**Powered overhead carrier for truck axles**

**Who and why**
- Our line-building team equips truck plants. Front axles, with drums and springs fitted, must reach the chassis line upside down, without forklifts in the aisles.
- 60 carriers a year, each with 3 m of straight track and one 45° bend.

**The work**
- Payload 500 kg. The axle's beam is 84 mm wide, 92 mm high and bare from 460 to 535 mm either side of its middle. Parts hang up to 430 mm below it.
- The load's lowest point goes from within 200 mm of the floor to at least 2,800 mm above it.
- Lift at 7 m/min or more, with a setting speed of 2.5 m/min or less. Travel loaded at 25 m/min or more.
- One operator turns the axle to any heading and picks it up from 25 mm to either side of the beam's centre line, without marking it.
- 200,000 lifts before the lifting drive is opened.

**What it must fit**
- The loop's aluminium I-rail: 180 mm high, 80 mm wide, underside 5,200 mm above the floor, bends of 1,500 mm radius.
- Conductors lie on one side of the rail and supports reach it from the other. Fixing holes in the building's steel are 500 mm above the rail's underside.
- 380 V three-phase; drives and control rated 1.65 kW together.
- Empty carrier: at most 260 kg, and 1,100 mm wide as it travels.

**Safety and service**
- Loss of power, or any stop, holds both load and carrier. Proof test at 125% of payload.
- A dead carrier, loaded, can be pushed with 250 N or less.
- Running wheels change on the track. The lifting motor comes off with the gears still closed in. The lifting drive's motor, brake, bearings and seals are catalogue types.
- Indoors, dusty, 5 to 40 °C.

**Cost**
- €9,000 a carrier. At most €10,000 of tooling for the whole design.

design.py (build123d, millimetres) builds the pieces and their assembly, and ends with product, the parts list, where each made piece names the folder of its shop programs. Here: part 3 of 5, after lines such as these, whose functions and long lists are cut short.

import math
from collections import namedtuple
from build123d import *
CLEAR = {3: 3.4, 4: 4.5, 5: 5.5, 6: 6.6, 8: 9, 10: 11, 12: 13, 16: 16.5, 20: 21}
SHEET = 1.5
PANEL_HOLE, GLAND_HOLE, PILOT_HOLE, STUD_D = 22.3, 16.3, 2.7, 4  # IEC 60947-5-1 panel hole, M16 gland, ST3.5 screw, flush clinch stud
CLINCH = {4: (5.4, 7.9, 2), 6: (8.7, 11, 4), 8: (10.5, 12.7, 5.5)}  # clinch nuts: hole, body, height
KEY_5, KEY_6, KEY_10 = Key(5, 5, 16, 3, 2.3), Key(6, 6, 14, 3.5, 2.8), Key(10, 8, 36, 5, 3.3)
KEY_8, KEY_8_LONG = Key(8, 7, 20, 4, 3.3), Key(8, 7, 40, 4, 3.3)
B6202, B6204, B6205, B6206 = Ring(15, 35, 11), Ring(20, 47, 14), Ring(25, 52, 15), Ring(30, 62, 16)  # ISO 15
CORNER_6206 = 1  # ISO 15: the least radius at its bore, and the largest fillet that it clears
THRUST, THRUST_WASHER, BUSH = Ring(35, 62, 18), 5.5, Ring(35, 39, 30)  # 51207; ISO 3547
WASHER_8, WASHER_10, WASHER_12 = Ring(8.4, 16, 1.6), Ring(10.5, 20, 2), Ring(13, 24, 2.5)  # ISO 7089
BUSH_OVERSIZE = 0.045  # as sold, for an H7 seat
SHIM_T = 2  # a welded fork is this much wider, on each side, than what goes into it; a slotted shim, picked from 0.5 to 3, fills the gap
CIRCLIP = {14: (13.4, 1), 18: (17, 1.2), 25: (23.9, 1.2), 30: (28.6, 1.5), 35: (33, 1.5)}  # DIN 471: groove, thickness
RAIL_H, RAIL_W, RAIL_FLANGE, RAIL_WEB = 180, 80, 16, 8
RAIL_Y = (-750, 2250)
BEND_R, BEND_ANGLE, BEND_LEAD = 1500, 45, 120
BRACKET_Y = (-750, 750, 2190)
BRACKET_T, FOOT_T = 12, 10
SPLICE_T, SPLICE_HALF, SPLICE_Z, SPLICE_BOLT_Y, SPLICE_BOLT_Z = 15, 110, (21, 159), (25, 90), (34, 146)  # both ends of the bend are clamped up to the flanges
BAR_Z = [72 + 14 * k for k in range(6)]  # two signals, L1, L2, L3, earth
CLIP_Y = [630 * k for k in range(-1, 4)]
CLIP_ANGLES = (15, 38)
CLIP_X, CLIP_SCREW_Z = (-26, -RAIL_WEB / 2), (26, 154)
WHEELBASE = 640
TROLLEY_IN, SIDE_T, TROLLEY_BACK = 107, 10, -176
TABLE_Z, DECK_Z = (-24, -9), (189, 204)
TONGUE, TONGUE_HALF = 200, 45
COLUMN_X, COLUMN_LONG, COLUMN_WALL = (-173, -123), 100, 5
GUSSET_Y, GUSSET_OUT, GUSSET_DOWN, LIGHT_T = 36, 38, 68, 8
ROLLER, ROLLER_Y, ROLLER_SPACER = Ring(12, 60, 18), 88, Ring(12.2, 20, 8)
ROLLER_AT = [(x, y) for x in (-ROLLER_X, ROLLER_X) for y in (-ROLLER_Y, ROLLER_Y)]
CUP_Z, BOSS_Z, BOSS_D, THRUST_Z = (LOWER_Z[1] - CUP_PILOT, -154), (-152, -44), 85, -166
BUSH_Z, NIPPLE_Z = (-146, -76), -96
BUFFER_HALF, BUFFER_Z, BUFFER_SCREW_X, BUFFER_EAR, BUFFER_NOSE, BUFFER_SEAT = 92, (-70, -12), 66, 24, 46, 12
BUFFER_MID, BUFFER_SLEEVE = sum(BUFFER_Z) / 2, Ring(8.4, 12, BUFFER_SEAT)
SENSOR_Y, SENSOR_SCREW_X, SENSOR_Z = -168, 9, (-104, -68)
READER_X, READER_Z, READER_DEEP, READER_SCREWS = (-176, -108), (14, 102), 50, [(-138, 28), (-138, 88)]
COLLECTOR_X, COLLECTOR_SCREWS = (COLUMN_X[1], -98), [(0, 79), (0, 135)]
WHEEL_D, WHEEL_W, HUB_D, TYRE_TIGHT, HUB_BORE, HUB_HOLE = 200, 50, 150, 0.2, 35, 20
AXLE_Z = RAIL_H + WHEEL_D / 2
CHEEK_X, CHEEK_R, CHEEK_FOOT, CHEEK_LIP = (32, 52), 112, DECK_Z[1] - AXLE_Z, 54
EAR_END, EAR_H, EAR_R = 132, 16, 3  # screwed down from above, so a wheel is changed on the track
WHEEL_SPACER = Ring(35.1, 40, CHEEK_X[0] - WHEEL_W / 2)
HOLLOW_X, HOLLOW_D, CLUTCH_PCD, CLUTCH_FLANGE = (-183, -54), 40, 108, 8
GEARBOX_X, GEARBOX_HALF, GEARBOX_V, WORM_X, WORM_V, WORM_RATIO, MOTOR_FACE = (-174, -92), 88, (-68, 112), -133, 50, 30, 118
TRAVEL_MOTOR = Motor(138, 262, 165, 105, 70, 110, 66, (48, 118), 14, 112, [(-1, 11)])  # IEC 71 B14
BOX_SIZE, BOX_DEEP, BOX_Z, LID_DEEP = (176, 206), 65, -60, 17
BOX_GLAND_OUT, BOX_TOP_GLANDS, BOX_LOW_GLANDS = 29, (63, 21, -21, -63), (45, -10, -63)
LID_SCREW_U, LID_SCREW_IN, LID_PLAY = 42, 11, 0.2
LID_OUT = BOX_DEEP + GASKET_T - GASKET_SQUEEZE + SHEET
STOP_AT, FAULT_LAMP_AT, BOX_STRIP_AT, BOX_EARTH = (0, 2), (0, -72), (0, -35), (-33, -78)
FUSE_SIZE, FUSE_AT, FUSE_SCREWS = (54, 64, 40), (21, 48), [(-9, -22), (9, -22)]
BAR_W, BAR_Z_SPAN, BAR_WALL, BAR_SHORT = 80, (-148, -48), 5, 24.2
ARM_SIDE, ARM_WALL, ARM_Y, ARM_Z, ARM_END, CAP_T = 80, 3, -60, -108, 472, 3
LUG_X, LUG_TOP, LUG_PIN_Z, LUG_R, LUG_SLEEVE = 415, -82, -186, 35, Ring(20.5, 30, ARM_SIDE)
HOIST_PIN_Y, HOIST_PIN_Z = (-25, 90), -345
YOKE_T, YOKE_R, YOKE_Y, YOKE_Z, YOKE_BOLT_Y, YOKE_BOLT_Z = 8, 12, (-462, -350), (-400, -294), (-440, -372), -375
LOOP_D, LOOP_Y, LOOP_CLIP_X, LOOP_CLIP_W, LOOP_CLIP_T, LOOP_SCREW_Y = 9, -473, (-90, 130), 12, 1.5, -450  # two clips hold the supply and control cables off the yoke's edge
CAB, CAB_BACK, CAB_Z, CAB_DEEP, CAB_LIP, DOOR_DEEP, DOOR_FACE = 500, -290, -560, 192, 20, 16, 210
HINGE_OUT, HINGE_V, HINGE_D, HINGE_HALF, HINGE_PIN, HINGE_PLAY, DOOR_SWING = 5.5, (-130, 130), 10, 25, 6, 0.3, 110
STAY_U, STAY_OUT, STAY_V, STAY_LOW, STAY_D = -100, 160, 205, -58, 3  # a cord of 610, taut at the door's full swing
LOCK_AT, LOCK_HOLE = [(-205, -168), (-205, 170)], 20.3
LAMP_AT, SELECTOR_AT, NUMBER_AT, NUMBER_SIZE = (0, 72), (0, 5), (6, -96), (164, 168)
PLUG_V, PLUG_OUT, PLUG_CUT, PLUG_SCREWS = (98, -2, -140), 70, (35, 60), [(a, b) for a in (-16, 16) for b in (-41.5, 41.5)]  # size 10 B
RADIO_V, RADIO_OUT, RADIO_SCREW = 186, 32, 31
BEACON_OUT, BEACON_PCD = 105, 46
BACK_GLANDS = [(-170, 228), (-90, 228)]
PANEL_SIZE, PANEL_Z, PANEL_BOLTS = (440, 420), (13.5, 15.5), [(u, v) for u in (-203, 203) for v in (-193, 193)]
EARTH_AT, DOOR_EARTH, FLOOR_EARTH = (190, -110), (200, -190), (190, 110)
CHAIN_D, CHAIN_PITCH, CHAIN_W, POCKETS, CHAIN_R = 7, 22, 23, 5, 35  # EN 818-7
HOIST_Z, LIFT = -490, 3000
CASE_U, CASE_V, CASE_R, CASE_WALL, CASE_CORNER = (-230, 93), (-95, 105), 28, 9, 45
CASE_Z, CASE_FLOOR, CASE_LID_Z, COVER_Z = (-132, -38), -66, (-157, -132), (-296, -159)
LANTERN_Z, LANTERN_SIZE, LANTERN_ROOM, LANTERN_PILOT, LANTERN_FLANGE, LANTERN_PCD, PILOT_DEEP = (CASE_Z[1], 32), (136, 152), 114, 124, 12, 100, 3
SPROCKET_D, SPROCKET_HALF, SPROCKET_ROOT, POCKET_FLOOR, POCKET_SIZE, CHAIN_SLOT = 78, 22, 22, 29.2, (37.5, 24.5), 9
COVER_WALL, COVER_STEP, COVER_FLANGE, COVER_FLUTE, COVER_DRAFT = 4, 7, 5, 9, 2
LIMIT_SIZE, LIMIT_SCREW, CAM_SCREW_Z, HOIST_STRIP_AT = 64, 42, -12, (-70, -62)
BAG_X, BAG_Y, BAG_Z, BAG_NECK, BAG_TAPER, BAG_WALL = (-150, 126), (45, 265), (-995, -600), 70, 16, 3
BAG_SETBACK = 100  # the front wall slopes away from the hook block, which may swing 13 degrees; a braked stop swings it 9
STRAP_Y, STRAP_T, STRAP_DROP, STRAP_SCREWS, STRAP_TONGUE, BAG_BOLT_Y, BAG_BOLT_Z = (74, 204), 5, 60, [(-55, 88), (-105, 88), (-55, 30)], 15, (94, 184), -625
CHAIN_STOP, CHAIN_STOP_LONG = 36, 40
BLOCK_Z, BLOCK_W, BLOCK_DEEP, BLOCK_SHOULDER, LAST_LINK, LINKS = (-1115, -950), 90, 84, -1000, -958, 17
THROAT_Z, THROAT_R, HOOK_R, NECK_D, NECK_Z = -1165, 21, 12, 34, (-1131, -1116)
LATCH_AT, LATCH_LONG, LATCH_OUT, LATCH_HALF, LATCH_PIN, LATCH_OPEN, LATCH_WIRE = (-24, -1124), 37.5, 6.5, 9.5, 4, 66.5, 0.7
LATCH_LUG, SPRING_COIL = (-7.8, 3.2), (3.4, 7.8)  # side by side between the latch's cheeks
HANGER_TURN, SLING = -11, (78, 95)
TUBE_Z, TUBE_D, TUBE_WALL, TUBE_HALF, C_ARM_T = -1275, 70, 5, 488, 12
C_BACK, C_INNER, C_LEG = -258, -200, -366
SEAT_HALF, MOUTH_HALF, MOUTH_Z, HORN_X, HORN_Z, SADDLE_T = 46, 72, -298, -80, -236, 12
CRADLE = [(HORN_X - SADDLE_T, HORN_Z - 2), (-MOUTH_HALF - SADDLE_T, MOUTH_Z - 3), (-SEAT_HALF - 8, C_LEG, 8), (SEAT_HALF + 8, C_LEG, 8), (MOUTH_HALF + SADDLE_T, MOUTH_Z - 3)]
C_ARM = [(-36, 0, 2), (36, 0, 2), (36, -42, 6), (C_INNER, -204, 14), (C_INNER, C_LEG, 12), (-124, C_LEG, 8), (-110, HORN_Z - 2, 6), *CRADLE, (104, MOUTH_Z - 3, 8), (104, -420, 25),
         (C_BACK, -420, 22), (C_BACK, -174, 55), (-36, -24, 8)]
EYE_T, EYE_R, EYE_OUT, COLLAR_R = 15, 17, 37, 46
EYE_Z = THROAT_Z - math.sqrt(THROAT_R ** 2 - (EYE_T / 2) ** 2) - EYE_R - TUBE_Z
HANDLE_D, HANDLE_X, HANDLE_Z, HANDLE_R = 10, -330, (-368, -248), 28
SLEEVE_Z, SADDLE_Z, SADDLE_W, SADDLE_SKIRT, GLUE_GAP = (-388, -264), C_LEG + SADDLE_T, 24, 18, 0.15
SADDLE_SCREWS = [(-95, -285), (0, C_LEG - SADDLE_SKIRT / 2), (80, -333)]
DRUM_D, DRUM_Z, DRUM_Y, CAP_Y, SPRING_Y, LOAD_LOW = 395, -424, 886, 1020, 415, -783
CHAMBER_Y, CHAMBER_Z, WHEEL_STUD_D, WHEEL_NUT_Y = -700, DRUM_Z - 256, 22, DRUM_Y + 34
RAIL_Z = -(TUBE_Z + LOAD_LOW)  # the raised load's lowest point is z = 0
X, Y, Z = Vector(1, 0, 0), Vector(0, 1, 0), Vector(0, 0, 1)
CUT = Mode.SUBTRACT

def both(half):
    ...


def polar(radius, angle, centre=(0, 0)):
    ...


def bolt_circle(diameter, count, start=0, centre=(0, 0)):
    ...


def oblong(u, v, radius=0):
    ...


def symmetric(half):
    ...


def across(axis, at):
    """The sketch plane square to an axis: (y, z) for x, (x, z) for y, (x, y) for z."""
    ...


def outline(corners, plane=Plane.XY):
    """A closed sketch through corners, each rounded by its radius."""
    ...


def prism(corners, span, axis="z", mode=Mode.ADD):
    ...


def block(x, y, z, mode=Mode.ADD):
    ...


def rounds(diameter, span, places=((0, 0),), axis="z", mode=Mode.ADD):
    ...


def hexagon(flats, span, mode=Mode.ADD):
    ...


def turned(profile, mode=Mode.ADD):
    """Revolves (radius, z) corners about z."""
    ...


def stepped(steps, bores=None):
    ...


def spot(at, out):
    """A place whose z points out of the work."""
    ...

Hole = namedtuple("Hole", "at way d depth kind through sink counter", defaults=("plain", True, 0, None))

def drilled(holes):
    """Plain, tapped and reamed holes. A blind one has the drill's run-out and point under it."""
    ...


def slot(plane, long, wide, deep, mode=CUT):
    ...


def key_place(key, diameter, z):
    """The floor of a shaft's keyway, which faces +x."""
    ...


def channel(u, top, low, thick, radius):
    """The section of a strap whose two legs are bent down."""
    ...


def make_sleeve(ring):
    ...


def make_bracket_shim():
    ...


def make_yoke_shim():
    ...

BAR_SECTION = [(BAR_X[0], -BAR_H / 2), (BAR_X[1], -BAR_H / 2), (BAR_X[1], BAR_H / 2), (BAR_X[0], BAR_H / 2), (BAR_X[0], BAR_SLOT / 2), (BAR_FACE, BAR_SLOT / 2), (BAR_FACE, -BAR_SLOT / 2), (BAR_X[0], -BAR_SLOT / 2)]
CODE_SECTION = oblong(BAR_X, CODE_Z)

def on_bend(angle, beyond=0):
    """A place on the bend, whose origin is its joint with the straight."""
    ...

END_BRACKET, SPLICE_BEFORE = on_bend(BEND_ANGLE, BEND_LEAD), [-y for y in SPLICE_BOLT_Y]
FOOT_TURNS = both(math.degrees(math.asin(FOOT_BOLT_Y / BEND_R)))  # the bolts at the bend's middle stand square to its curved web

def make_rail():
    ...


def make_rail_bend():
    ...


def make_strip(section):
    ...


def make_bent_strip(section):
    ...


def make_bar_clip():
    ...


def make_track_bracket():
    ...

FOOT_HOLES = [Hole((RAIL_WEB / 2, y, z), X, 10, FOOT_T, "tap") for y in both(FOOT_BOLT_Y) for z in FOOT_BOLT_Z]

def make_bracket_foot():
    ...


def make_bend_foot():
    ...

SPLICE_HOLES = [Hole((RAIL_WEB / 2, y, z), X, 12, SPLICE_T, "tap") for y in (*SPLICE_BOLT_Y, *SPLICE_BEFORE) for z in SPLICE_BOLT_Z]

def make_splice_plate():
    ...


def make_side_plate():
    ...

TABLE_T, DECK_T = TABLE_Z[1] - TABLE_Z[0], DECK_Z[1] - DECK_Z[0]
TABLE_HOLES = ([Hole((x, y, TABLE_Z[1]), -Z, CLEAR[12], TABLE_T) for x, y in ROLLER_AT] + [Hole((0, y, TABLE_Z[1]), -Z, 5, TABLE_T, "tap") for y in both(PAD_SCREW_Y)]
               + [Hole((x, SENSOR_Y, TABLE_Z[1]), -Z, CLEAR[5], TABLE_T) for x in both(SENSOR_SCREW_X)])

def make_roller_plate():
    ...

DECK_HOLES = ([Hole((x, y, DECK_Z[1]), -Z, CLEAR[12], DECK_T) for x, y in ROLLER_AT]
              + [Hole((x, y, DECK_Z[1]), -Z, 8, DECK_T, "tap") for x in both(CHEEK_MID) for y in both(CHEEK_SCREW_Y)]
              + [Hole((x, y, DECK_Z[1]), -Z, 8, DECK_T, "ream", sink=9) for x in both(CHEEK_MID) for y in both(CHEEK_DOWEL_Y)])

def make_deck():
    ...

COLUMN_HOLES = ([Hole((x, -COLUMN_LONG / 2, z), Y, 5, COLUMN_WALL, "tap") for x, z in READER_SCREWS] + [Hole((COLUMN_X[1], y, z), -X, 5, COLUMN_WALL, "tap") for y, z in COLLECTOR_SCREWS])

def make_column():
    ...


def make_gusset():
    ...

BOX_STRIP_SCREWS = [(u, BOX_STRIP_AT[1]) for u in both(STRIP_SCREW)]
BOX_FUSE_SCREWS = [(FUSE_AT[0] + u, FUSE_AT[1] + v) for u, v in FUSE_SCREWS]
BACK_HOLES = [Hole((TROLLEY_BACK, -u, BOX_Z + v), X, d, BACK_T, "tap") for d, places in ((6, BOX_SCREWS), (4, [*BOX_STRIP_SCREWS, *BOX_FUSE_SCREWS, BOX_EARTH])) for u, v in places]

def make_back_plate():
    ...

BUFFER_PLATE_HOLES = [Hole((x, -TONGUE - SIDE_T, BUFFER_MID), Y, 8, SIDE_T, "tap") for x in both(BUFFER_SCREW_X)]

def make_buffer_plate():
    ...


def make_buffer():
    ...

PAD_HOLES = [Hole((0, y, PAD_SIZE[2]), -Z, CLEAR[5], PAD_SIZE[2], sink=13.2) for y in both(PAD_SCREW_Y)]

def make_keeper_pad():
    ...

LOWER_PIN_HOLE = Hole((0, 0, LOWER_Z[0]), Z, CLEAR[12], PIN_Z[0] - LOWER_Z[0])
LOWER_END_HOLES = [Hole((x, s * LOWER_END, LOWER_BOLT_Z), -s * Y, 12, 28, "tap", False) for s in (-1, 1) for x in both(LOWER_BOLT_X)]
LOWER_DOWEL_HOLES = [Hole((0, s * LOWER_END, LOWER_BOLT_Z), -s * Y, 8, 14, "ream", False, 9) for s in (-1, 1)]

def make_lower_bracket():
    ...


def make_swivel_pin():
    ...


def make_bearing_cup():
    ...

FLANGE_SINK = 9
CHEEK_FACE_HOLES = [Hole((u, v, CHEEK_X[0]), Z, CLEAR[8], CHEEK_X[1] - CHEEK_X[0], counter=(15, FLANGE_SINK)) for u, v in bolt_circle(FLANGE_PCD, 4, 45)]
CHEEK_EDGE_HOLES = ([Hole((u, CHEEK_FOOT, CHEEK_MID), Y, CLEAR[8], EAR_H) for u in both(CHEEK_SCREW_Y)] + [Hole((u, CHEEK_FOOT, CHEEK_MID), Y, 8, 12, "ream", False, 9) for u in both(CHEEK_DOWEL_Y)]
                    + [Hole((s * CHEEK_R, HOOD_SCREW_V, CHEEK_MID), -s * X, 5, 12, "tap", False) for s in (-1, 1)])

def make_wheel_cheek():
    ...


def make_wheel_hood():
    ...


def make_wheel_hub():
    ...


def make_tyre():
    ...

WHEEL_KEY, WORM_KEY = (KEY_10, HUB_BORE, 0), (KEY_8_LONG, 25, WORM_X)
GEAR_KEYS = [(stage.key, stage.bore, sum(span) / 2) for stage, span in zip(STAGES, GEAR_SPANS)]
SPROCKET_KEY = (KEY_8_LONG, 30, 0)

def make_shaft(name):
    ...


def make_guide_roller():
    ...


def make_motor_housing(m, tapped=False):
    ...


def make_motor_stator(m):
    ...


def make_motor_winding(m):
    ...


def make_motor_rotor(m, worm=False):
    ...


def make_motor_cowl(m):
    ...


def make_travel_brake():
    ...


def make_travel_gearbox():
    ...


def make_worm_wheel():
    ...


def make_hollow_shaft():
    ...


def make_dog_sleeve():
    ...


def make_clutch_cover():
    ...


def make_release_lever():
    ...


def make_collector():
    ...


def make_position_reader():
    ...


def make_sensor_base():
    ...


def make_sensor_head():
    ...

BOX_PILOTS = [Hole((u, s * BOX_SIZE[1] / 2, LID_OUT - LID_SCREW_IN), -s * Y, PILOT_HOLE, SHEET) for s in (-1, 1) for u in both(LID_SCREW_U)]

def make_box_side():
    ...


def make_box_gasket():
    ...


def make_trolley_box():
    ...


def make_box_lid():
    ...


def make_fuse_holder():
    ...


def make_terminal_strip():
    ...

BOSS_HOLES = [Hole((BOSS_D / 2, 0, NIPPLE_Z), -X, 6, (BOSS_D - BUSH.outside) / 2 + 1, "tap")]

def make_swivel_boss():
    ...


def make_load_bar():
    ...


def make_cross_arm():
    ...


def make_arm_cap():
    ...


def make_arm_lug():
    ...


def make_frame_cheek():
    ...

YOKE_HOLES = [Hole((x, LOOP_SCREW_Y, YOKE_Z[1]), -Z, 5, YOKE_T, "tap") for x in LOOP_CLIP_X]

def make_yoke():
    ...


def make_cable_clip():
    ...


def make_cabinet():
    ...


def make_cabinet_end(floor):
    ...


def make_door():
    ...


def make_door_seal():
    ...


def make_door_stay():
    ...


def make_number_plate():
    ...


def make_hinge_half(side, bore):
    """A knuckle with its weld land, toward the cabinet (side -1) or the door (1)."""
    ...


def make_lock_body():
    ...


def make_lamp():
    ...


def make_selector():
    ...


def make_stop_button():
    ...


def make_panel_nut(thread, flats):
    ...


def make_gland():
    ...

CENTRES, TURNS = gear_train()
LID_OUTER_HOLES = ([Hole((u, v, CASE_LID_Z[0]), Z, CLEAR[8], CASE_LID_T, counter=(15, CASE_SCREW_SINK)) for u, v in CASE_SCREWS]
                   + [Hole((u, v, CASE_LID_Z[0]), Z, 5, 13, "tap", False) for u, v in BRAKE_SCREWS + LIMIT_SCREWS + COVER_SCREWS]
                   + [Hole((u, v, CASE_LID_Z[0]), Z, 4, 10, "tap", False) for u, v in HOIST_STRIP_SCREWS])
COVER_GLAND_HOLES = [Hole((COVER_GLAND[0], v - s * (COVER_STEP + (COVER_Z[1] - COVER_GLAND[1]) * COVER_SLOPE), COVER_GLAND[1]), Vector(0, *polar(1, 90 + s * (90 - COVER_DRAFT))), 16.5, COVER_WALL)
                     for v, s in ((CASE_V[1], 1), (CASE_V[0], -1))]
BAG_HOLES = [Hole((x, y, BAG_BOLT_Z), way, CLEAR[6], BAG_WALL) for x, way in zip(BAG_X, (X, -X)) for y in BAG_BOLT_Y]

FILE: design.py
def container_form(inset=0, above=0):
    """The container's outside, or with an inset its room."""
    neck = BAG_Z[1] - BAG_NECK

    def ring(narrower, front, z):
        return outline(oblong((BAG_X[0] + narrower, BAG_X[1] - narrower), (BAG_Y[0] + front, BAG_Y[1] - narrower), 26 - inset), Plane.XY.offset(z))

    with BuildPart(mode=Mode.PRIVATE) as form:
        loft([ring(inset + BAG_TAPER, inset + BAG_SETBACK * (1 - inset / (neck - BAG_Z[0])), BAG_Z[0] + inset), ring(inset, inset, neck)], ruled=True)
        fillet(form.edges().group_by(Axis.Z)[0], 16 - inset)
        extrude(ring(inset, inset, neck), BAG_NECK + above, dir=Z)
    return form.part


def make_chain_container():
    with BuildPart() as container:
        add(container_form())
        add(container_form(BAG_WALL, 1), mode=CUT)
        drilled(BAG_HOLES)
    return container.part


STRAP_TOP = HOIST_Z + CASE_V[0]


def make_container_strap():
    x, y = STRAP_SCREWS[2]
    with BuildPart() as strap:
        prism(channel((BAG_X[0] + BAG_WALL, BAG_X[1] - BAG_WALL), STRAP_TOP, STRAP_TOP - STRAP_DROP, STRAP_T, STRAP_T), STRAP_Y, "y")
        prism([(x - STRAP_TONGUE, y - STRAP_TONGUE, 8), (x + STRAP_TONGUE, y - STRAP_TONGUE, 8), (x + STRAP_TONGUE, STRAP_Y[0]), (x - STRAP_TONGUE, STRAP_Y[0])], (STRAP_TOP - STRAP_T, STRAP_TOP))
        rounds(48, (STRAP_TOP - STRAP_T, STRAP_TOP), [(0, 2 * CHAIN_R)], mode=CUT)  # the slack chain falls through here
        rounds(CLEAR[6], (STRAP_TOP - STRAP_T, STRAP_TOP), STRAP_SCREWS, mode=CUT)
        rounds(CLINCH[6][0], BAG_X, [(y, BAG_BOLT_Z) for y in BAG_BOLT_Y], "x", CUT)
    return strap.part


# ---------------------------------------------------------------- chain, hook and hanger

def make_load_chain():
    with BuildPart() as link:
        with BuildSketch(Plane.XZ):
            SlotOverall(CHAIN_PITCH + 2 * CHAIN_D, CHAIN_W, rotation=90)
            SlotOverall(CHAIN_PITCH - 0.4, CHAIN_W - 2 * CHAIN_D, rotation=90, mode=CUT)
        extrude(amount=CHAIN_D / 2, both=True)
        chamfer(link.edges().group_by(Axis.Y)[0] + link.edges().group_by(Axis.Y)[-1], 2)
    with BuildPart() as chain:  # the links that hang out when the hook is up
        with Locations(*[Location((0, 0, LAST_LINK + k * CHAIN_PITCH), (0, 0, 90 * (k + 1))) for k in range(LINKS)]):
            add(link.part)
    return chain.part


def make_chain_stop():
    with BuildPart() as stop:  # too large for the guide, so the slack end can't run out
        prism(oblong(both(CHAIN_STOP / 2), both(CHAIN_STOP / 2), 8), both(CHAIN_STOP_LONG / 2), "x")
        for wide, high in ((CHAIN_W, CHAIN_SLOT), (CHAIN_SLOT, CHAIN_W)):
            block((-CHAIN_STOP_LONG / 2, 0), both(wide / 2), both(high / 2), CUT)
    return stop.part


def make_hook_block():
    low, top = BLOCK_Z
    pin, seat, screws = LAST_LINK - CHAIN_PITCH / 2 + 4.2, BLOCK_W / 2 - 11, [(0, BLOCK_SHOULDER - 15), (0, low + 50)]
    with BuildPart() as housing:
        sections = [(BLOCK_W - 8, BLOCK_DEEP - 8, low), (BLOCK_W, BLOCK_DEEP, low + 6), (BLOCK_W - 2, BLOCK_DEEP, BLOCK_SHOULDER), (50, 50, top)]
        loft([outline(oblong(both(w / 2), both(d / 2), 18), Plane.XY.offset(z)) for w, d, z in sections], ruled=True)
        for s in (-1, 1):
            prism([*[(s * (d / 2 - 3), z) for _, d, z in sections], (s * BLOCK_DEEP, top), (s * BLOCK_DEEP, low)], both(2), "x", CUT)  # seam of its two shells
            rounds(18, (s * seat, s * BLOCK_W), screws, "x", CUT)
            rounds(13, (s * seat, s * (seat + 8)), screws, "x")  # the heads and nuts of the screws that join them
            rounds(6, (s * (seat + 4), s * BLOCK_W), screws, "x", CUT)
        block(both(CHAIN_SLOT / 2), both(CHAIN_W / 2 + 1), (LAST_LINK - 20, top), CUT)
        block(both(CHAIN_W / 2 + 1), both(CHAIN_SLOT / 2), (LAST_LINK + 2, top), CUT)
        rounds(8, both(CHAIN_SLOT), [(0, pin)], "x")  # chain pin
        turned([(0, low), (10.1, low), (10.1, low + 25), (24, low + 25), (24, low + 95), (0, low + 95)], CUT)
    return housing.part


def by_latch(*corners):
    """Corners given outward and downward from the latch's pivot."""
    return [(LATCH_AT[0] - out, LATCH_AT[1] - down, *radius) for out, down, *radius in corners]


def make_hook():
    bow, tip, back = THROAT_R + HOOK_R, 196, 40
    with BuildPart() as hook:
        with BuildLine(Plane.YZ) as path:
            arc = CenterArc((0, THROAT_Z), bow, tip, 360 + back - tip)
            PolarLine(arc @ 1, 30, back + 90)
        with BuildSketch(Plane((0, *polar(bow, tip, (0, THROAT_Z))), z_dir=(0, *polar(1, tip + 90)))):
            Circle(HOOK_R)
        sweep(path=path.wire())
        with Locations(spot((0, *polar(bow, tip, (0, THROAT_Z))), (0, *polar(1, tip - 90)))):
            Cone(HOOK_R, 6, 10, align=(Align.CENTER, Align.CENTER, Align.MIN))
        block(both(30), both(30), (NECK_Z[1], 0), CUT)
        stepped([(NECK_D, *NECK_Z), (20, NECK_Z[1], BLOCK_Z[0] + 25), (42, BLOCK_Z[0] + 25, BLOCK_Z[0] + 55)])  # shank, thrust bearing and nut
        prism(by_latch((4.5, -4.5, 4), (4.5, 4.5, 4), (-9, 4.5), (-9, -4.5)), LATCH_LUG, "x")  # forged lug for the latch
        rounds(LATCH_PIN, LATCH_LUG, [LATCH_AT], "x", CUT)
        prism(by_latch((LATCH_OUT, LATCH_LONG - 4.5, 1), (15, LATCH_LONG - 4.5, 4), (15, LATCH_LONG + 8), (LATCH_OUT, LATCH_LONG + 8)), both(4), "x")  # the nose that it shuts against
    return hook.part


def make_hook_latch():
    with BuildPart() as latch:
        prism(by_latch((LATCH_OUT, -6, 5), (-5, -6, 4), (-5, 3, 4), (2.5, 10, 3), (2.5, LATCH_LONG), (LATCH_OUT, LATCH_LONG)), both(LATCH_HALF), "x")
        prism(by_latch((LATCH_OUT, -6), (-5, -6), (-5, LATCH_LONG), (LATCH_OUT - SHEET, LATCH_LONG), (LATCH_OUT - SHEET, 0), (LATCH_OUT, 0)), both(LATCH_HALF - SHEET), "x", CUT)
        rounds(LATCH_PIN + 0.1, both(LATCH_HALF), [LATCH_AT], "x", CUT)
    return latch.part


SPRING_LEGS = [[Vector(x, *at) for at in by_latch(root, tip)] for x, root, tip in ((3.9, (-2.7, -0.3), (-7.35, 6)), (7.1, (2.7, -0.3), (4.85, 16)))]  # on the hook's neck, on the latch


def make_latch_spring():
    with BuildPart() as spring:
        rounds(4.6 + 2 * LATCH_WIRE, SPRING_COIL, [LATCH_AT], "x")
        for root, tip in SPRING_LEGS:
            with Locations(spot(root, tip - root)):
                Cylinder(LATCH_WIRE / 2, (tip - root).length, align=(Align.CENTER, Align.CENTER, Align.MIN))
        rounds(4.6, SPRING_COIL, [LATCH_AT], "x", CUT)
    return spring.part


def make_spreader():
    with BuildPart() as tube:  # its ends stay open above the arms
        rounds(TUBE_D, both(TUBE_HALF), axis="y")
        rounds(TUBE_D - 2 * TUBE_WALL, both(TUBE_HALF), axis="y", mode=CUT)
    return tube.part


def make_lifting_eye():
    with BuildPart() as eye:
        rounds(2 * COLLAR_R, both(EYE_T / 2), axis="y")
        rounds(2 * EYE_OUT, both(EYE_T / 2), [(0, EYE_Z)], "y")
        block(both(EYE_OUT), both(EYE_T / 2), (0, EYE_Z))
        rounds(TUBE_D + 0.4, both(EYE_T / 2), axis="y", mode=CUT)
        rounds(2 * EYE_R, both(EYE_T / 2), [(0, EYE_Z)], "y", CUT)
        block(both(EYE_R), both(EYE_T / 2), (0, EYE_Z), CUT)
    return eye.part


C_ARM_HOLES = [Hole((x, -C_ARM_T / 2, z), Y, 5, C_ARM_T, "tap") for x, z in SADDLE_SCREWS]


def make_hanger_arm():
    with BuildPart() as arm:
        prism(C_ARM, both(C_ARM_T / 2), "y")
        drilled(C_ARM_HOLES)
    return arm.part


def make_handle():
    with BuildPart() as handle:
        with BuildLine() as path:
            FilletPolyline((C_BACK, 0, HANDLE_Z[1]), (HANDLE_X, 0, HANDLE_Z[1]), (HANDLE_X, 0, HANDLE_Z[0]), (C_BACK, 0, HANDLE_Z[0]), radius=HANDLE_R)
        with BuildSketch(Plane((C_BACK, 0, HANDLE_Z[1]), z_dir=-X)):
            Circle(HANDLE_D / 2)
        sweep(path=path.wire())
    return handle.part


def make_arm_sleeve():
    with BuildPart() as sleeve:
        prism([(C_BACK, -10, 1), (C_INNER + 8, -10, 5), (C_INNER + 8, 10, 5), (C_BACK, 10, 1)], SLEEVE_Z)
        block((C_BACK, C_INNER), both(C_ARM_T / 2 + GLUE_GAP), SLEEVE_Z, CUT)
        block((C_BACK, 0), both(C_ARM_T / 2 + GLUE_GAP), (SLEEVE_Z[0], C_LEG + 13), CUT)
    return sleeve.part


SADDLE_FACE = [(HORN_X - SADDLE_T, HORN_Z), (HORN_X, HORN_Z, 5), (-MOUTH_HALF, MOUTH_Z, 20), (-SEAT_HALF, SADDLE_Z, 6), (SEAT_HALF, SADDLE_Z, 6), (MOUTH_HALF, MOUTH_Z),
               (MOUTH_HALF + SADDLE_T - 2, MOUTH_Z + 10), (MOUTH_HALF + SADDLE_T, MOUTH_Z + 10)]
SADDLE_LINING = SADDLE_FACE + CRADLE[::-1]
SADDLE_OUTLINE = SADDLE_FACE + [(x + math.copysign(SADDLE_SKIRT, x), z - SADDLE_SKIRT * (z == C_LEG), 4) for x, z, *_ in CRADLE[::-1]]
SKIRT_T = (SADDLE_W - C_ARM_T) / 2
SADDLE_HOLES = [Hole((x, -SADDLE_W / 2, z), Y, CLEAR[5], SKIRT_T) for x, z in SADDLE_SCREWS]


def make_saddle():
    with BuildPart() as saddle:  # a slippery lining that lies on the steel of the arm's cradle and is screwed on by its skirt
        prism(SADDLE_OUTLINE, (-SADDLE_W / 2, -C_ARM_T / 2), "y")
        prism(SADDLE_LINING, (-C_ARM_T / 2, SADDLE_W / 2), "y")
        drilled(SADDLE_HOLES)
    return saddle.part


def make_truck_axle():
    """The load: a front axle with drums and leaf springs, upside down as the chassis line takes it."""
    top, pad = SADDLE_Z + 92, -412
    side = [(560, top, 60), (720, DRUM_Z + 45), (760, DRUM_Z + 45), (760, DRUM_Z - 45), (690, DRUM_Z - 45), (545, SADDLE_Z, 20)]
    with BuildPart() as axle:
        prism(symmetric(side), both(42), "x")
        for s in (-1, 1):
            prism(oblong(both(540), (SADDLE_Z + 18, top - 18), 20), (s * 10, s * 42), "x", CUT)
            r = DRUM_D / 2
            drum = [(0, 730), (r - 12, 730), (r - 12, 745), (r, 745), (r, DRUM_Y, 8), (r - 22, DRUM_Y + 32, 14), (128, DRUM_Y + 34), (126, DRUM_Y + 46), (100, DRUM_Y + 46), (92, CAP_Y - 30, 14), (58, CAP_Y - 22), (56, CAP_Y), (0, CAP_Y)]
            revolve(outline([(c[0], s * c[1], *c[2:]) for c in drum], Plane.XY.offset(DRUM_Z)), Axis((0, 0, DRUM_Z), Y))
            rounds(WHEEL_STUD_D, (s * DRUM_Y, s * (DRUM_Y + 85)), WHEEL_STUDS, "y")
            y = s * SPRING_Y
            block(both(75), (y - 45, y + 45), (pad - 62, SADDLE_Z + 2))
            for drop, ends in ((0, ((-690, -518), (700, -545))), (17, ((-765, -538), (765, -575)))):
                with BuildSketch(across("y", y - 38)):
                    with BuildLine():
                        for down in (0, 16):
                            ThreePointArc((ends[0][0], ends[0][1] - down), (0, pad - drop - down), (ends[1][0], ends[1][1] - down))
                        for u, z in ends:
                            Line((u, z), (u, z - 16))
                    make_face()
                extrude(amount=76, dir=Y)
            eyes = [(-750, -570), (745, -604)]
            rounds(76, (y - 38, y + 38), eyes, "y")
            rounds(28, (y - 38, y + 38), eyes, "y", CUT)
            block((625, 660), (y - 46, y + 46), (-560, -490))  # spring clip
        rounds(150, (CHAMBER_Y - 60, CHAMBER_Y + 60), [(0, DRUM_Z - 175)], "y")  # brake chamber
        rounds(20, (LOAD_LOW + 50, DRUM_Z - 200), [(0, CHAMBER_Y)])
        rounds(110, (CHAMBER_Z, CHAMBER_Z + 12), [(0, CHAMBER_Y)])
        rounds(34, (LOAD_LOW, LOAD_LOW + 58), [(0, CHAMBER_Y)])
        rounds(10, (-36, 22), [(CHAMBER_Y, LOAD_LOW + 68)], "x")  # cross pin of its rod
    return axle.part


WHEEL_STUDS = bolt_circle(305, 10, 13, (0, DRUM_Z))


def make_wheel_nut():
    with BuildPart() as nut:
        rounds(42, (0, 6))
        hexagon(32, (6, 27))
        rounds(WHEEL_STUD_D, (0, 27), mode=CUT)
    return nut.part


def make_hub_cap():
    with BuildPart() as cap:
        turned([(0, 0), (49, 0), (47, 22, 5), (36, 22), (34, 16), (20, 16), (18, 22), (0, 22)])
        with BuildSketch(Plane.XY.offset(16)):
            with PolarLocations(27, 3, 0):
                Rectangle(20, 12)
        extrude(amount=6)
    return cap.part


# ---------------------------------------------------------------- standard parts

CAP_HEAD = {3: (5.5, 2.5), 4: (7, 3), 5: (8.5, 4), 6: (10, 5), 8: (13, 6), 10: (16, 8), 12: (18, 10), 16: (24, 14), 20: (30, 17)}
FLATS = {4: 7, 6: 10, 8: 13, 10: 16, 12: 18, 16: 24, 20: 30}
HEX_HEAD = {6: 4, 8: 5.3, 10: 6.4, 12: 7.5, 16: 10}
NUT_HIGH = {4: 3.2, 6: 5.2, 8: 6.8, 12: 10.8, 16: 14.8, 20: 18}


def shank(d, long):
    turned([(0, -long), (d / 2 - 0.5, -long), (d / 2, 0.5 - long), (d / 2, 0), (0, 0)])


def make_cap_screw(d, long):
    head, key = CAP_HEAD[d]
    with BuildPart() as screw:
        shank(d, long)
        turned([(0, 0), (head / 2, 0), (head / 2, 0.9 * d), (head / 2 - 0.1 * d, d), (0, d)])
        hexagon(key, (0.45 * d, d), CUT)
    return screw.part


def make_hex_bolt(d, long):
    with BuildPart() as bolt:
        shank(d, long)
        hexagon(FLATS[d], (0, HEX_HEAD[d]))
    return bolt.part


def make_countersunk_screw(d, long):
    with BuildPart() as screw:
        shank(d, long)
        turned([(0, 0), (1.12 * d, 0), (0, -1.12 * d)])
        hexagon(0.6 * d, (-0.45 * d, 0), CUT)
    return screw.part


def make_set_screw(d, long):
    with BuildPart() as screw:
        shank(d, long)
        hexagon(d / 2, (-0.6 * d, 0), CUT)
    return screw.part


def make_clinch_nut(d):
    hole, body, high = CLINCH[d]
    with BuildPart() as nut:
        turned([(d / 2, -0.9), (hole / 2, -0.9), (hole / 2, 0), (body / 2, 0), (body / 2, high), (d / 2, high)])
    return nut.part


def make_stud():
    with BuildPart() as stud:
        turned([(0, 0), (STUD_D / 2, 0), (STUD_D / 2, 9.5), (STUD_D / 2 - 0.5, 10), (0, 10)])
    return stud.part


def make_tapping_screw():
    with BuildPart() as screw:
        shank(3.5, 9.5)
        turned([(0, 0), (3.5, 0), (3.5, 2.6, 1.5), (0, 2.6)])
        block(both(1.8), both(0.4), (1, 3), CUT)
        block(both(0.4), both(1.8), (1, 3), CUT)
    return screw.part


def make_lock_nut(d):
    with BuildPart() as nut:
        hexagon(FLATS[d], (0, NUT_HIGH[d]))
        rounds(0.9 * FLATS[d], (0, NUT_HIGH[d] + max(0.3 * d, 1.8)))
        rounds(d, (0, 2 * d), mode=CUT)
    return nut.part


def make_dowel(d=8, long=24):
    with BuildPart() as dowel:
        stepped([(d, 0, long)])
    return dowel.part


def make_ring(bore, diameter, wide):
    with BuildPart() as ring:
        turned(oblong((bore / 2, diameter / 2), (0, wide)))
    return ring.part


def shoulder(bearing):
    return bearing.bore + 0.32 * (bearing.outside - bearing.bore)


def ball_track(bearing, play, mode):
    """The path of the balls, whose groove holds the two rings together."""
    with Locations((0, 0, bearing.wide / 2)):
        Torus((bearing.outside + bearing.bore) / 4, 0.15 * (bearing.outside - bearing.bore) + play, mode=mode)


def make_inner_ring(bearing, corner=0):
    r, big, w = bearing.bore / 2, shoulder(bearing) / 2, bearing.wide
    with BuildPart() as ring:
        turned([(r, 0, corner), (big, 0), (big, w), (r, w, corner)])
        ball_track(bearing, 0.05, CUT)
    return ring.part


def make_outer_ring(bearing):
    with BuildPart() as ring:  # with its balls and both seals
        r, seal, w = bearing.outside / 2, bearing.outside / 2 - 0.14 * (bearing.outside - bearing.bore), bearing.wide
        turned([(shoulder(bearing) / 2 + 0.05, 0.4), (seal, 0.4), (seal, 0), (r, 0, 0.6), (r, w, 0.6), (seal, w), (seal, w - 0.4), (shoulder(bearing) / 2 + 0.05, w - 0.4)])
        ball_track(bearing, 0, Mode.ADD)
    return ring.part


def make_thrust_race():
    with BuildPart() as race:  # shaft washer with the caged balls on it
        turned(oblong((THRUST.bore / 2, THRUST.outside / 2 - 0.1), (0, THRUST_WASHER)))
        turned(oblong((19.5, 29), (2.5, THRUST.wide - THRUST_WASHER), 4))
    return race.part


def make_shaft_seal(seal):
    r, big, w = seal.bore / 2, seal.outside / 2, seal.wide
    with BuildPart() as ring:
        turned([(r + 0.8, 0), (big, 0), (big, w), (big - 1.4, w), (big - 1.4, 1.6), (r + 2, 1.6), (r + 2, w - 1), (r, w - 1), (r, w - 2.5)])
    return ring.part


def make_key(key):
    with BuildPart() as bar:
        slot(Plane.XY, key.long, key.wide, key.high, Mode.ADD)
    return bar.part


def make_circlip(d):
    groove, thick = CIRCLIP[d]
    with BuildPart() as clip:
        turned(oblong((groove / 2, groove / 2 + 1 + d / 12), (0, thick)))
        block(both(d / 14), (-d, 0), (0, thick), CUT)
    return clip.part


def make_grease_nipple():
    with BuildPart() as nipple:
        turned([(0, -5.5), (3, -5.5), (3, 3), (2.2, 6), (3.25, 8), (1.8, 10.5), (0, 10.5)])
        hexagon(7, (0, 3))
        rounds(2, (-5.5, 10.5), mode=CUT)
    return nipple.part


# ---------------------------------------------------------------- places

UP, FLIP, ACROSS = Pos(0, 0, RAIL_Z), Rot(0, 180, 0), Location(Plane.YZ)
BEND = UP * Pos(0, RAIL_Y[0])
FEET, SPLICES = [UP * Pos(0, y) for y in BRACKET_Y[1:]], [BEND, BEND * END_BRACKET]
BEND_MIDDLE = BEND * on_bend(BEND_ANGLE / 2)
BEND_BOLTS = [BEND * on_bend(BEND_ANGLE / 2 + turn) * spot((RAIL_WEB / 2, 0, z), -X) for turn in FOOT_TURNS for z in SPLICE_BOLT_Z]

BRACKETS = [SPLICES[0] * Pos(SPLICE_T - FOOT_T), *FEET, SPLICES[1] * Pos(SPLICE_T - FOOT_T), BEND_MIDDLE]
CLIPS = [*(UP * Pos(0, y) for y in CLIP_Y), *(BEND * on_bend(angle) for angle in CLIP_ANGLES)]
TROLLEYS = [UP * Pos(0, y) for y in both(WHEELBASE / 2)]
OUTWARD = [TROLLEYS[0], TROLLEYS[1] * Rot(0, 0, 180)]
AXLES = [t * Pos(0, 0, AXLE_Z) * ACROSS for t in TROLLEYS]
CHEEKS = [axle * side for axle in AXLES for side in (FLIP, Pos())]
ROLLERS = [t * spot((x, y, z), way) for t in TROLLEYS for z, way in ((TABLE_Z[1], Z), (DECK_Z[0], -Z)) for x, y in ROLLER_AT]
TRAVEL_DRIVE = TROLLEYS[0] * Location(Plane((WORM_X, MOTOR_FACE, AXLE_Z + WORM_V), x_dir=-X, z_dir=Y))
BOX = TROLLEYS[0] * Location(Plane((TROLLEY_BACK, 0, BOX_Z), x_dir=-Y, z_dir=-X))
CABINET = UP * Location(Plane((0, CAB_BACK, CAB_Z), x_dir=X, z_dir=-Y))
DOOR, PANEL = CABINET * Pos(0, 0, DOOR_FACE), CABINET * Pos(0, 0, PANEL_Z[1])
HINGES = [CABINET * Location(Plane((CAB / 2 + HINGE_OUT, v, CAB_DEEP - 4), x_dir=X, z_dir=Y)) for v in HINGE_V]
LOCKS = [DOOR * Pos(*at) for at in LOCK_AT]
PLUGS = [CABINET * Location(Plane((CAB / 2, v, PLUG_OUT), x_dir=way, z_dir=X)) for v, way in zip(PLUG_V, (Z, -Z, -Z))]
RADIO = CABINET * Location(Plane((CAB / 2, RADIO_V, RADIO_OUT), x_dir=-Z, z_dir=X))
BEACON = CABINET * spot((0, -CAB / 2, BEACON_OUT), -Y)
CONTROLS = [BOX * Pos(*STOP_AT, LID_OUT), BOX * Pos(*FAULT_LAMP_AT, LID_OUT), DOOR * Pos(*LAMP_AT), DOOR * Pos(*SELECTOR_AT)]
BONDS = [BOX * Pos(*BOX_EARTH, LID_OUT) * FLIP, CABINET * spot((FLOOR_EARTH[0], -CAB / 2, FLOOR_EARTH[1]), Y), DOOR * Pos(*DOOR_EARTH) * FLIP]  # earth studs, masked from the paint
STAY_STUDS = [CABINET * spot((STAY_U, CAB / 2, STAY_OUT), -Y), DOOR * Pos(STAY_U, STAY_V) * FLIP]
HOIST = UP * Pos(0, CHAIN_R, HOIST_Z) * ACROSS
SPINDLES = [HOIST * Pos(*at) * Rot(0, 0, turn) for at, turn in zip(CENTRES, TURNS)]
LANTERN = HOIST * Pos(*CENTRES[0])
HOIST_DRIVE = LANTERN * Pos(0, 0, LANTERN_Z[1]) * Rot(0, 0, -90)
GLANDS = [*(BOX * spot((u, BOX_SIZE[1] / 2, BOX_GLAND_OUT), Y) for u in BOX_TOP_GLANDS), *(BOX * spot((u, -BOX_SIZE[1] / 2, BOX_GLAND_OUT), -Y) for u in BOX_LOW_GLANDS),
          *(CABINET * spot((*at, 0), -Z) for at in BACK_GLANDS), *(HOIST * spot(hole.at, -hole.way) for hole in COVER_GLAND_HOLES)]
BEARINGS = {"6202": [s * Pos(0, 0, z) for z in (CASE_FLOOR, CASE_Z[0] - B6202.wide) for s in SPINDLES[:2]], "6204": [SPINDLES[2] * Pos(0, 0, z) for z in (CASE_FLOOR, CASE_Z[0] - B6204.wide)],
            "6205": [SPINDLES[3] * Pos(0, 0, CASE_Z[0] - B6205.wide)], "6206": [*(c * Pos(0, 0, CHEEK_X[0]) for c in CHEEKS), SPINDLES[3] * Pos(0, 0, CASE_FLOOR)]}
LUG_PINS = [UP * spot((x, ARM_Y - ARM_SIDE / 2 - LIGHT_T, LUG_PIN_Z), -Y) for x in both(LUG_X)]
HOIST_PINS = [UP * spot((BAR_W / 2 + LIGHT_T, y, HOIST_PIN_Z), X) for y in HOIST_PIN_Y]
YOKE_BOLTS = [UP * spot((s * (CAB / 2 + SHIM_T + YOKE_T), y, YOKE_BOLT_Z), s * X) for s in (-1, 1) for y in YOKE_BOLT_Y]
PLATE_BOLTS = [CABINET * spot((u, v, 0), -Z) for u, v in PANEL_BOLTS]
BAG_FLOOR_Y = (sum(BAG_Y) + BAG_SETBACK - BAG_TAPER) / 2
CHAIN_END = UP * Pos(sum(BAG_X) / 2, BAG_FLOOR_Y, BAG_Z[0] + BAG_WALL + CHAIN_STOP / 2)
HOOK = UP * Rot(0, 0, HANGER_TURN)
HANGER = HOOK * Pos(0, 0, TUBE_Z)
C_ARMS = [HANGER * Pos(0, y) for y in both(TUBE_HALF + C_ARM_T / 2)]


def copies(piece, places, lift=0):
    return [place * Pos(0, 0, lift) * piece for place in places]


def behind(piece, places, grip):
    """Nuts on the far side of what their screws clamp."""
    return [place * Pos(0, 0, -grip) * FLIP * piece for place in places]


def mouths(frames, holes):
    return [frame * spot(hole.at, -Vector(hole.way)) for frame in frames for hole in holes]


def keyed(frame, key):
    return frame * Location(key_place(*key))


if __name__ == "__main__":
    motor_bearing, conductor, bent_conductor, lamp = make_ring(B6204.bore + 0.1, B6204.outside, B6204.wide), make_strip(BAR_SECTION), make_bent_strip(BAR_SECTION), make_lamp()
    splice_bolts = mouths(SPLICES, SPLICE_HOLES)[:12]
    assembly = Compound(children=[
        UP * make_rail(),  # Rail-1
        BEND * make_rail_bend(),  # Rail bend-1
        *copies(make_track_bracket(), BRACKETS),  # Track bracket
        *copies(make_bracket_foot(), FEET),  # Bracket foot
        BEND_MIDDLE * make_bend_foot(),  # Bend foot-1
        *copies(make_ring(*WASHER_10), mouths(FEET, FOOT_HOLES) + BEND_BOLTS, RAIL_WEB),  # Rail washer
        *copies(make_hex_bolt(10, 25), mouths(FEET, FOOT_HOLES) + BEND_BOLTS, RAIL_WEB + WASHER_10.wide),  # Rail bolt
        *copies(make_splice_plate(), SPLICES),  # Splice plate
        *copies(make_ring(*WASHER_12), splice_bolts, RAIL_WEB),  # Splice washer
        *copies(make_hex_bolt(12, 25), splice_bolts, RAIL_WEB + WASHER_12.wide),  # Splice bolt
        *copies(make_bar_clip(), CLIPS),  # Bar clip
        *copies(make_cap_screw(5, 30), [clip * spot((CLIP_X[0], 0, z), -X) for clip in CLIPS for z in CLIP_SCREW_Z]),  # Clip screw
        *[UP * Pos(0, 0, z) * conductor for z in BAR_Z[:-1]],  # Conductor bar
        UP * Pos(0, 0, BAR_Z[-1]) * conductor,  # Earth bar-1
        *[BEND * Pos(0, 0, z) * bent_conductor for z in BAR_Z[:-1]],  # Conductor bend
        BEND * Pos(0, 0, BAR_Z[-1]) * bent_conductor,  # Earth bend-1
        UP * make_strip(CODE_SECTION),  # Code strip-1
        BEND * make_bent_strip(CODE_SECTION),  # Code bend-1
        *copies(make_roller_plate(), [TROLLEYS[0], TROLLEYS[1] * Pos(0, 0, sum(TABLE_Z)) * Rot(180, 0, 0)]),  # Roller plate
        *copies(make_side_plate(), [t * Pos(0, y) for t in TROLLEYS for y in both(TROLLEY_IN + SIDE_T / 2)]),  # Side plate
        *copies(make_back_plate(), TROLLEYS),  # Back plate
        *copies(make_column(), TROLLEYS),  # Column
        *copies(make_gusset(), [t * Pos(COLUMN_X[1], y, DECK_Z[0]) for t in TROLLEYS for y in both(GUSSET_Y)]),  # Gusset
        *copies(make_deck(), TROLLEYS),  # Deck
        *copies(make_buffer_plate(), OUTWARD),  # Buffer plate
        *copies(make_buffer(), [t * Pos(0, -TONGUE - SIDE_T) for t in OUTWARD]),  # Buffer
        *copies(make_ring(*BUFFER_SLEEVE), mouths(OUTWARD, BUFFER_PLATE_HOLES)),  # Buffer sleeve
        *copies(make_ring(*WASHER_8), mouths(OUTWARD, BUFFER_PLATE_HOLES), BUFFER_SEAT),  # Buffer washer
        *copies(make_cap_screw(8, 25), mouths(OUTWARD, BUFFER_PLATE_HOLES), BUFFER_SEAT + WASHER_8.wide),  # Buffer screw
        *copies(make_lower_bracket(), TROLLEYS),  # Lower bracket
        *copies(make_dowel(), mouths(TROLLEYS, LOWER_DOWEL_HOLES), -12),  # Bracket dowel
        *copies(make_bracket_shim(), [t * Location(Plane(hole.at, x_dir=X, z_dir=-hole.way)) for t in TROLLEYS for hole in LOWER_DOWEL_HOLES]),  # Bracket shim
        *copies(make_hex_bolt(12, 35), mouths(TROLLEYS, LOWER_END_HOLES), SHIM_T + SIDE_T),  # Bracket bolt
        *copies(make_bearing_cup(), TROLLEYS),  # Bearing cup
        *copies(make_thrust_race(), TROLLEYS, THRUST_Z),  # Thrust bearing race
        *copies(make_ring(THRUST.bore + 2, THRUST.outside, THRUST_WASHER), TROLLEYS, THRUST_Z + THRUST.wide - THRUST_WASHER),  # Thrust bearing washer
        *copies(make_swivel_pin(), TROLLEYS),  # Swivel pin
        *copies(make_hex_bolt(12, 40), mouths(TROLLEYS, [LOWER_PIN_HOLE])),  # Pin bolt
        *copies(make_keeper_pad(), TROLLEYS, TABLE_Z[1]),  # Keeper pad
        *copies(make_countersunk_screw(5, 16), mouths(TROLLEYS, PAD_HOLES), TABLE_Z[1] - 1),  # Pad screw
        *copies(make_sleeve(ROLLER_SPACER), ROLLERS),  # Roller spacer
        *copies(make_ring(ROLLER.bore, 20, ROLLER.wide), ROLLERS, ROLLER_SPACER.wide),  # Roller inner ring
        *copies(make_guide_roller(), ROLLERS, ROLLER_SPACER.wide),  # Guide roller
        *copies(make_hex_bolt(12, 60), ROLLERS, ROLLER_SPACER.wide + ROLLER.wide),  # Roller bolt
        *behind(make_lock_nut(12), ROLLERS, DECK_T),  # Roller nut
        *copies(make_wheel_cheek(), CHEEKS),  # Wheel cheek
        *copies(make_dowel(), mouths(CHEEKS, CHEEK_EDGE_HOLES[2:4]), -12),  # Cheek dowel
        *copies(make_cap_screw(8, 30), mouths(TROLLEYS, DECK_HOLES[4:8]), EAR_H),  # Cheek screw
        *copies(make_wheel_hood(), AXLES),  # Wheel hood
        *copies(make_cap_screw(5, 10), mouths(CHEEKS, CHEEK_EDGE_HOLES[4:]), SHEET),  # Hood screw
        AXLES[0] * make_shaft("drive"),  # Drive shaft-1
        AXLES[1] * make_shaft("idler"),  # Idler shaft-1
        *copies(make_wheel_hub(), AXLES),  # Wheel hub
        *copies(make_tyre(), AXLES),  # Tyre
        *copies(make_sleeve(WHEEL_SPACER), AXLES, WHEEL_W / 2),  # Wheel spacer
        *copies(make_key(KEY_10), [*(keyed(axle, WHEEL_KEY) for axle in AXLES), keyed(SPINDLES[3], GEAR_KEYS[2])]),  # Key 10x36
        *copies(make_key(KEY_8_LONG), [keyed(AXLES[0], WORM_KEY), keyed(SPINDLES[3], SPROCKET_KEY)]),  # Key 8x40
        *copies(make_inner_ring(B6206, CORNER_6206), BEARINGS["6206"]),  # Inner ring 6206
        *copies(make_outer_ring(B6206), BEARINGS["6206"]),  # Outer ring 6206
        AXLES[0] * make_travel_gearbox(),  # Travel gearbox-1
        AXLES[0] * make_worm_wheel(),  # Worm wheel-1
        AXLES[0] * make_hollow_shaft(),  # Hollow shaft-1
        AXLES[0] * make_dog_sleeve(),  # Dog sleeve-1
        AXLES[0] * make_clutch_cover(),  # Clutch cover-1
        *behind(make_cap_screw(6, 16), [AXLES[0] * Pos(*at, GEARBOX_X[0]) for at in bolt_circle(CLUTCH_PCD, 6)], CLUTCH_FLANGE),  # Clutch screw
        AXLES[0] * make_release_lever(),  # Release lever-1
        TRAVEL_DRIVE * make_motor_housing(TRAVEL_MOTOR),  # Travel motor housing-1
        TRAVEL_DRIVE * make_motor_stator(TRAVEL_MOTOR),  # Travel stator-1
        TRAVEL_DRIVE * make_motor_winding(TRAVEL_MOTOR),  # Travel winding-1
        TRAVEL_DRIVE * make_motor_rotor(TRAVEL_MOTOR, worm=True),  # Travel rotor-1
        *[TRAVEL_DRIVE * Pos(0, 0, z) * motor_bearing for z in (8, TRAVEL_MOTOR.barrel - 18)],  # Travel motor bearing
        TRAVEL_DRIVE * Pos(0, 0, TRAVEL_MOTOR.barrel) * make_travel_brake(),  # Travel brake-1
        TRAVEL_DRIVE * make_motor_cowl(TRAVEL_MOTOR),  # Travel fan cowl-1
        *copies(make_cap_screw(8, 25), mouths(CHEEKS[:1], CHEEK_FACE_HOLES), -FLANGE_SINK),  # Flange screw
        TROLLEYS[0] * make_collector(),  # Collector-1
        *copies(make_cap_screw(5, 30), mouths(TROLLEYS[:1], COLUMN_HOLES[2:]), COLLECTOR_X[1] - COLLECTOR_X[0]),  # Collector screw
        TROLLEYS[0] * make_position_reader(),  # Position reader-1
        *copies(make_cap_screw(5, 55), mouths(TROLLEYS[:1], COLUMN_HOLES[:2]), READER_DEEP),  # Reader screw
        TROLLEYS[0] * Pos(0, SENSOR_Y) * make_sensor_base(),  # Sensor base-1
        TROLLEYS[0] * Pos(0, SENSOR_Y) * make_sensor_head(),  # Sensor head-1
        *copies(make_cap_screw(5, 25), mouths(TROLLEYS[:1], TABLE_HOLES[6:])),  # Sensor screw
        BOX * make_trolley_box(),  # Trolley box-1
        *copies(make_box_side(), [BOX * Pos(u) for u in both((BOX_SIZE[0] - SHEET) / 2)]),  # Box side
        BOX * make_box_gasket(),  # Box gasket-1
        BOX * Pos(*FUSE_AT, SHEET) * make_fuse_holder(),  # Fuse holder-1
        *copies(make_cap_screw(4, 12), [BOX * Pos(*at, SHEET) for at in BOX_FUSE_SCREWS], 4),  # Holder screw
        BOX * Pos(0, 0, LID_OUT) * FLIP * make_box_lid(),  # Box lid-1
        *copies(make_cap_screw(6, 10), mouths(TROLLEYS[:1], BACK_HOLES[:4]), SHEET),  # Box screw
        *copies(make_tapping_screw(), mouths([BOX], BOX_PILOTS), SHEET + LID_PLAY),  # Box lid screw
        *copies(make_terminal_strip(), [BOX * Pos(*BOX_STRIP_AT, SHEET), HOIST * Pos(*HOIST_STRIP_AT, CASE_LID_Z[0]) * FLIP]),  # Terminal strip
        *copies(make_cap_screw(4, 12), [*(BOX * Pos(*at, SHEET) for at in BOX_STRIP_SCREWS), *mouths([HOIST], LID_OUTER_HOLES[-2:])], 4),  # Strip screw
        CONTROLS[0] * make_stop_button(),  # Stop button-1
        CONTROLS[1] * lamp,  # Fault lamp-1
        CONTROLS[2] * lamp,  # Ready lamp-1
        CONTROLS[3] * make_selector(),  # Selector-1
        *behind(make_panel_nut(22, 27), CONTROLS, SHEET),  # Panel nut
        *copies(make_gland(), GLANDS),  # Gland
        *behind(make_panel_nut(16, 20), [*GLANDS[:-2], *(gland * Pos(0, 0, SHEET - COVER_WALL) for gland in GLANDS[-2:])], SHEET),  # Gland nut
        UP * make_load_bar(),  # Load bar-1
        *copies(make_swivel_boss(), TROLLEYS),  # Swivel boss
        *copies(make_ring(BUSH.bore, BUSH.outside + BUSH_OVERSIZE, BUSH.wide), [t * Pos(0, 0, z) for t in TROLLEYS for z in BUSH_Z]),  # Swivel bush
        *copies(make_grease_nipple(), mouths(TROLLEYS, BOSS_HOLES)),  # Grease nipple
        *copies(make_cross_arm(), [UP * Pos(0, ARM_Y, ARM_Z) * Rot(0, 0, turn) for turn in (180, 0)]),  # Cross arm
        *copies(make_arm_cap(), [UP * Pos(0, ARM_Y, ARM_Z) * Rot(0, 0, turn) for turn in (180, 0)]),  # Arm cap
        *copies(make_arm_lug(), [UP * Pos(x, ARM_Y + y, LUG_PIN_Z) for x in both(LUG_X) for y in both((ARM_SIDE + LIGHT_T) / 2)]),  # Arm lug
        *behind(make_sleeve(LUG_SLEEVE), LUG_PINS, LIGHT_T),  # Lug sleeve
        *copies(make_cap_screw(20, 130), LUG_PINS),  # Lug bolt
        *behind(make_lock_nut(20), LUG_PINS, ARM_SIDE + 2 * LIGHT_T),  # Lug nut
        *copies(make_frame_cheek(), [UP * Pos(x) for x in both((BAR_W + LIGHT_T) / 2)]),  # Frame cheek
        UP * make_yoke(),  # Yoke-1
        *copies(make_cable_clip(), [UP * Pos(x) for x in LOOP_CLIP_X]),  # Cable clip
        *copies(make_cap_screw(5, 10), mouths([UP], YOKE_HOLES), LOOP_CLIP_T),  # Cable clip screw
        *copies(make_hex_bolt(8, 20), YOKE_BOLTS),  # Yoke bolt
        *copies(make_yoke_shim(), [UP * Location(Plane((s * CAB / 2, sum(YOKE_BOLT_Y) / 2, YOKE_BOLT_Z), x_dir=-Y, z_dir=s * X)) for s in (-1, 1)]),  # Yoke shim
        *behind(make_clinch_nut(8), YOKE_BOLTS, YOKE_T + SHIM_T + SHEET),  # Yoke nut
        CABINET * make_cabinet(),  # Cabinet-1
        CABINET * Pos(0, -CAB / 2) * make_cabinet_end(floor=True),  # Cabinet floor-1
        CABINET * Pos(0, CAB / 2) * Rot(0, 0, 180) * make_cabinet_end(floor=False),  # Cabinet roof-1
        DOOR * FLIP * make_door(),  # Door-1
        CABINET * make_door_seal(),  # Door seal-1
        *copies(make_stud(), STAY_STUDS),  # Stay stud
        *copies(make_lock_nut(4), STAY_STUDS, SHEET + STAY_D),  # Stay nut
        CABINET * Pos(STAY_U) * make_door_stay(),  # Door stay-1
        DOOR * Pos(*NUMBER_AT) * make_number_plate(),  # Number plate-1
        *copies(make_hinge_half(-1, HINGE_PIN), [HINGES[0] * Pos(0, 0, -HINGE_HALF), HINGES[1] * Pos(0, 0, HINGE_PLAY)]),  # Hinge pin half
        *copies(make_hinge_half(1, HINGE_PIN + 0.2), [HINGES[0], HINGES[1] * Pos(0, 0, -HINGE_HALF)]),  # Hinge socket half
        *copies(make_dowel(HINGE_PIN, 2 * HINGE_HALF), HINGES, -HINGE_HALF),  # Hinge pin
        *copies(make_lock_body(), LOCKS),  # Lock body
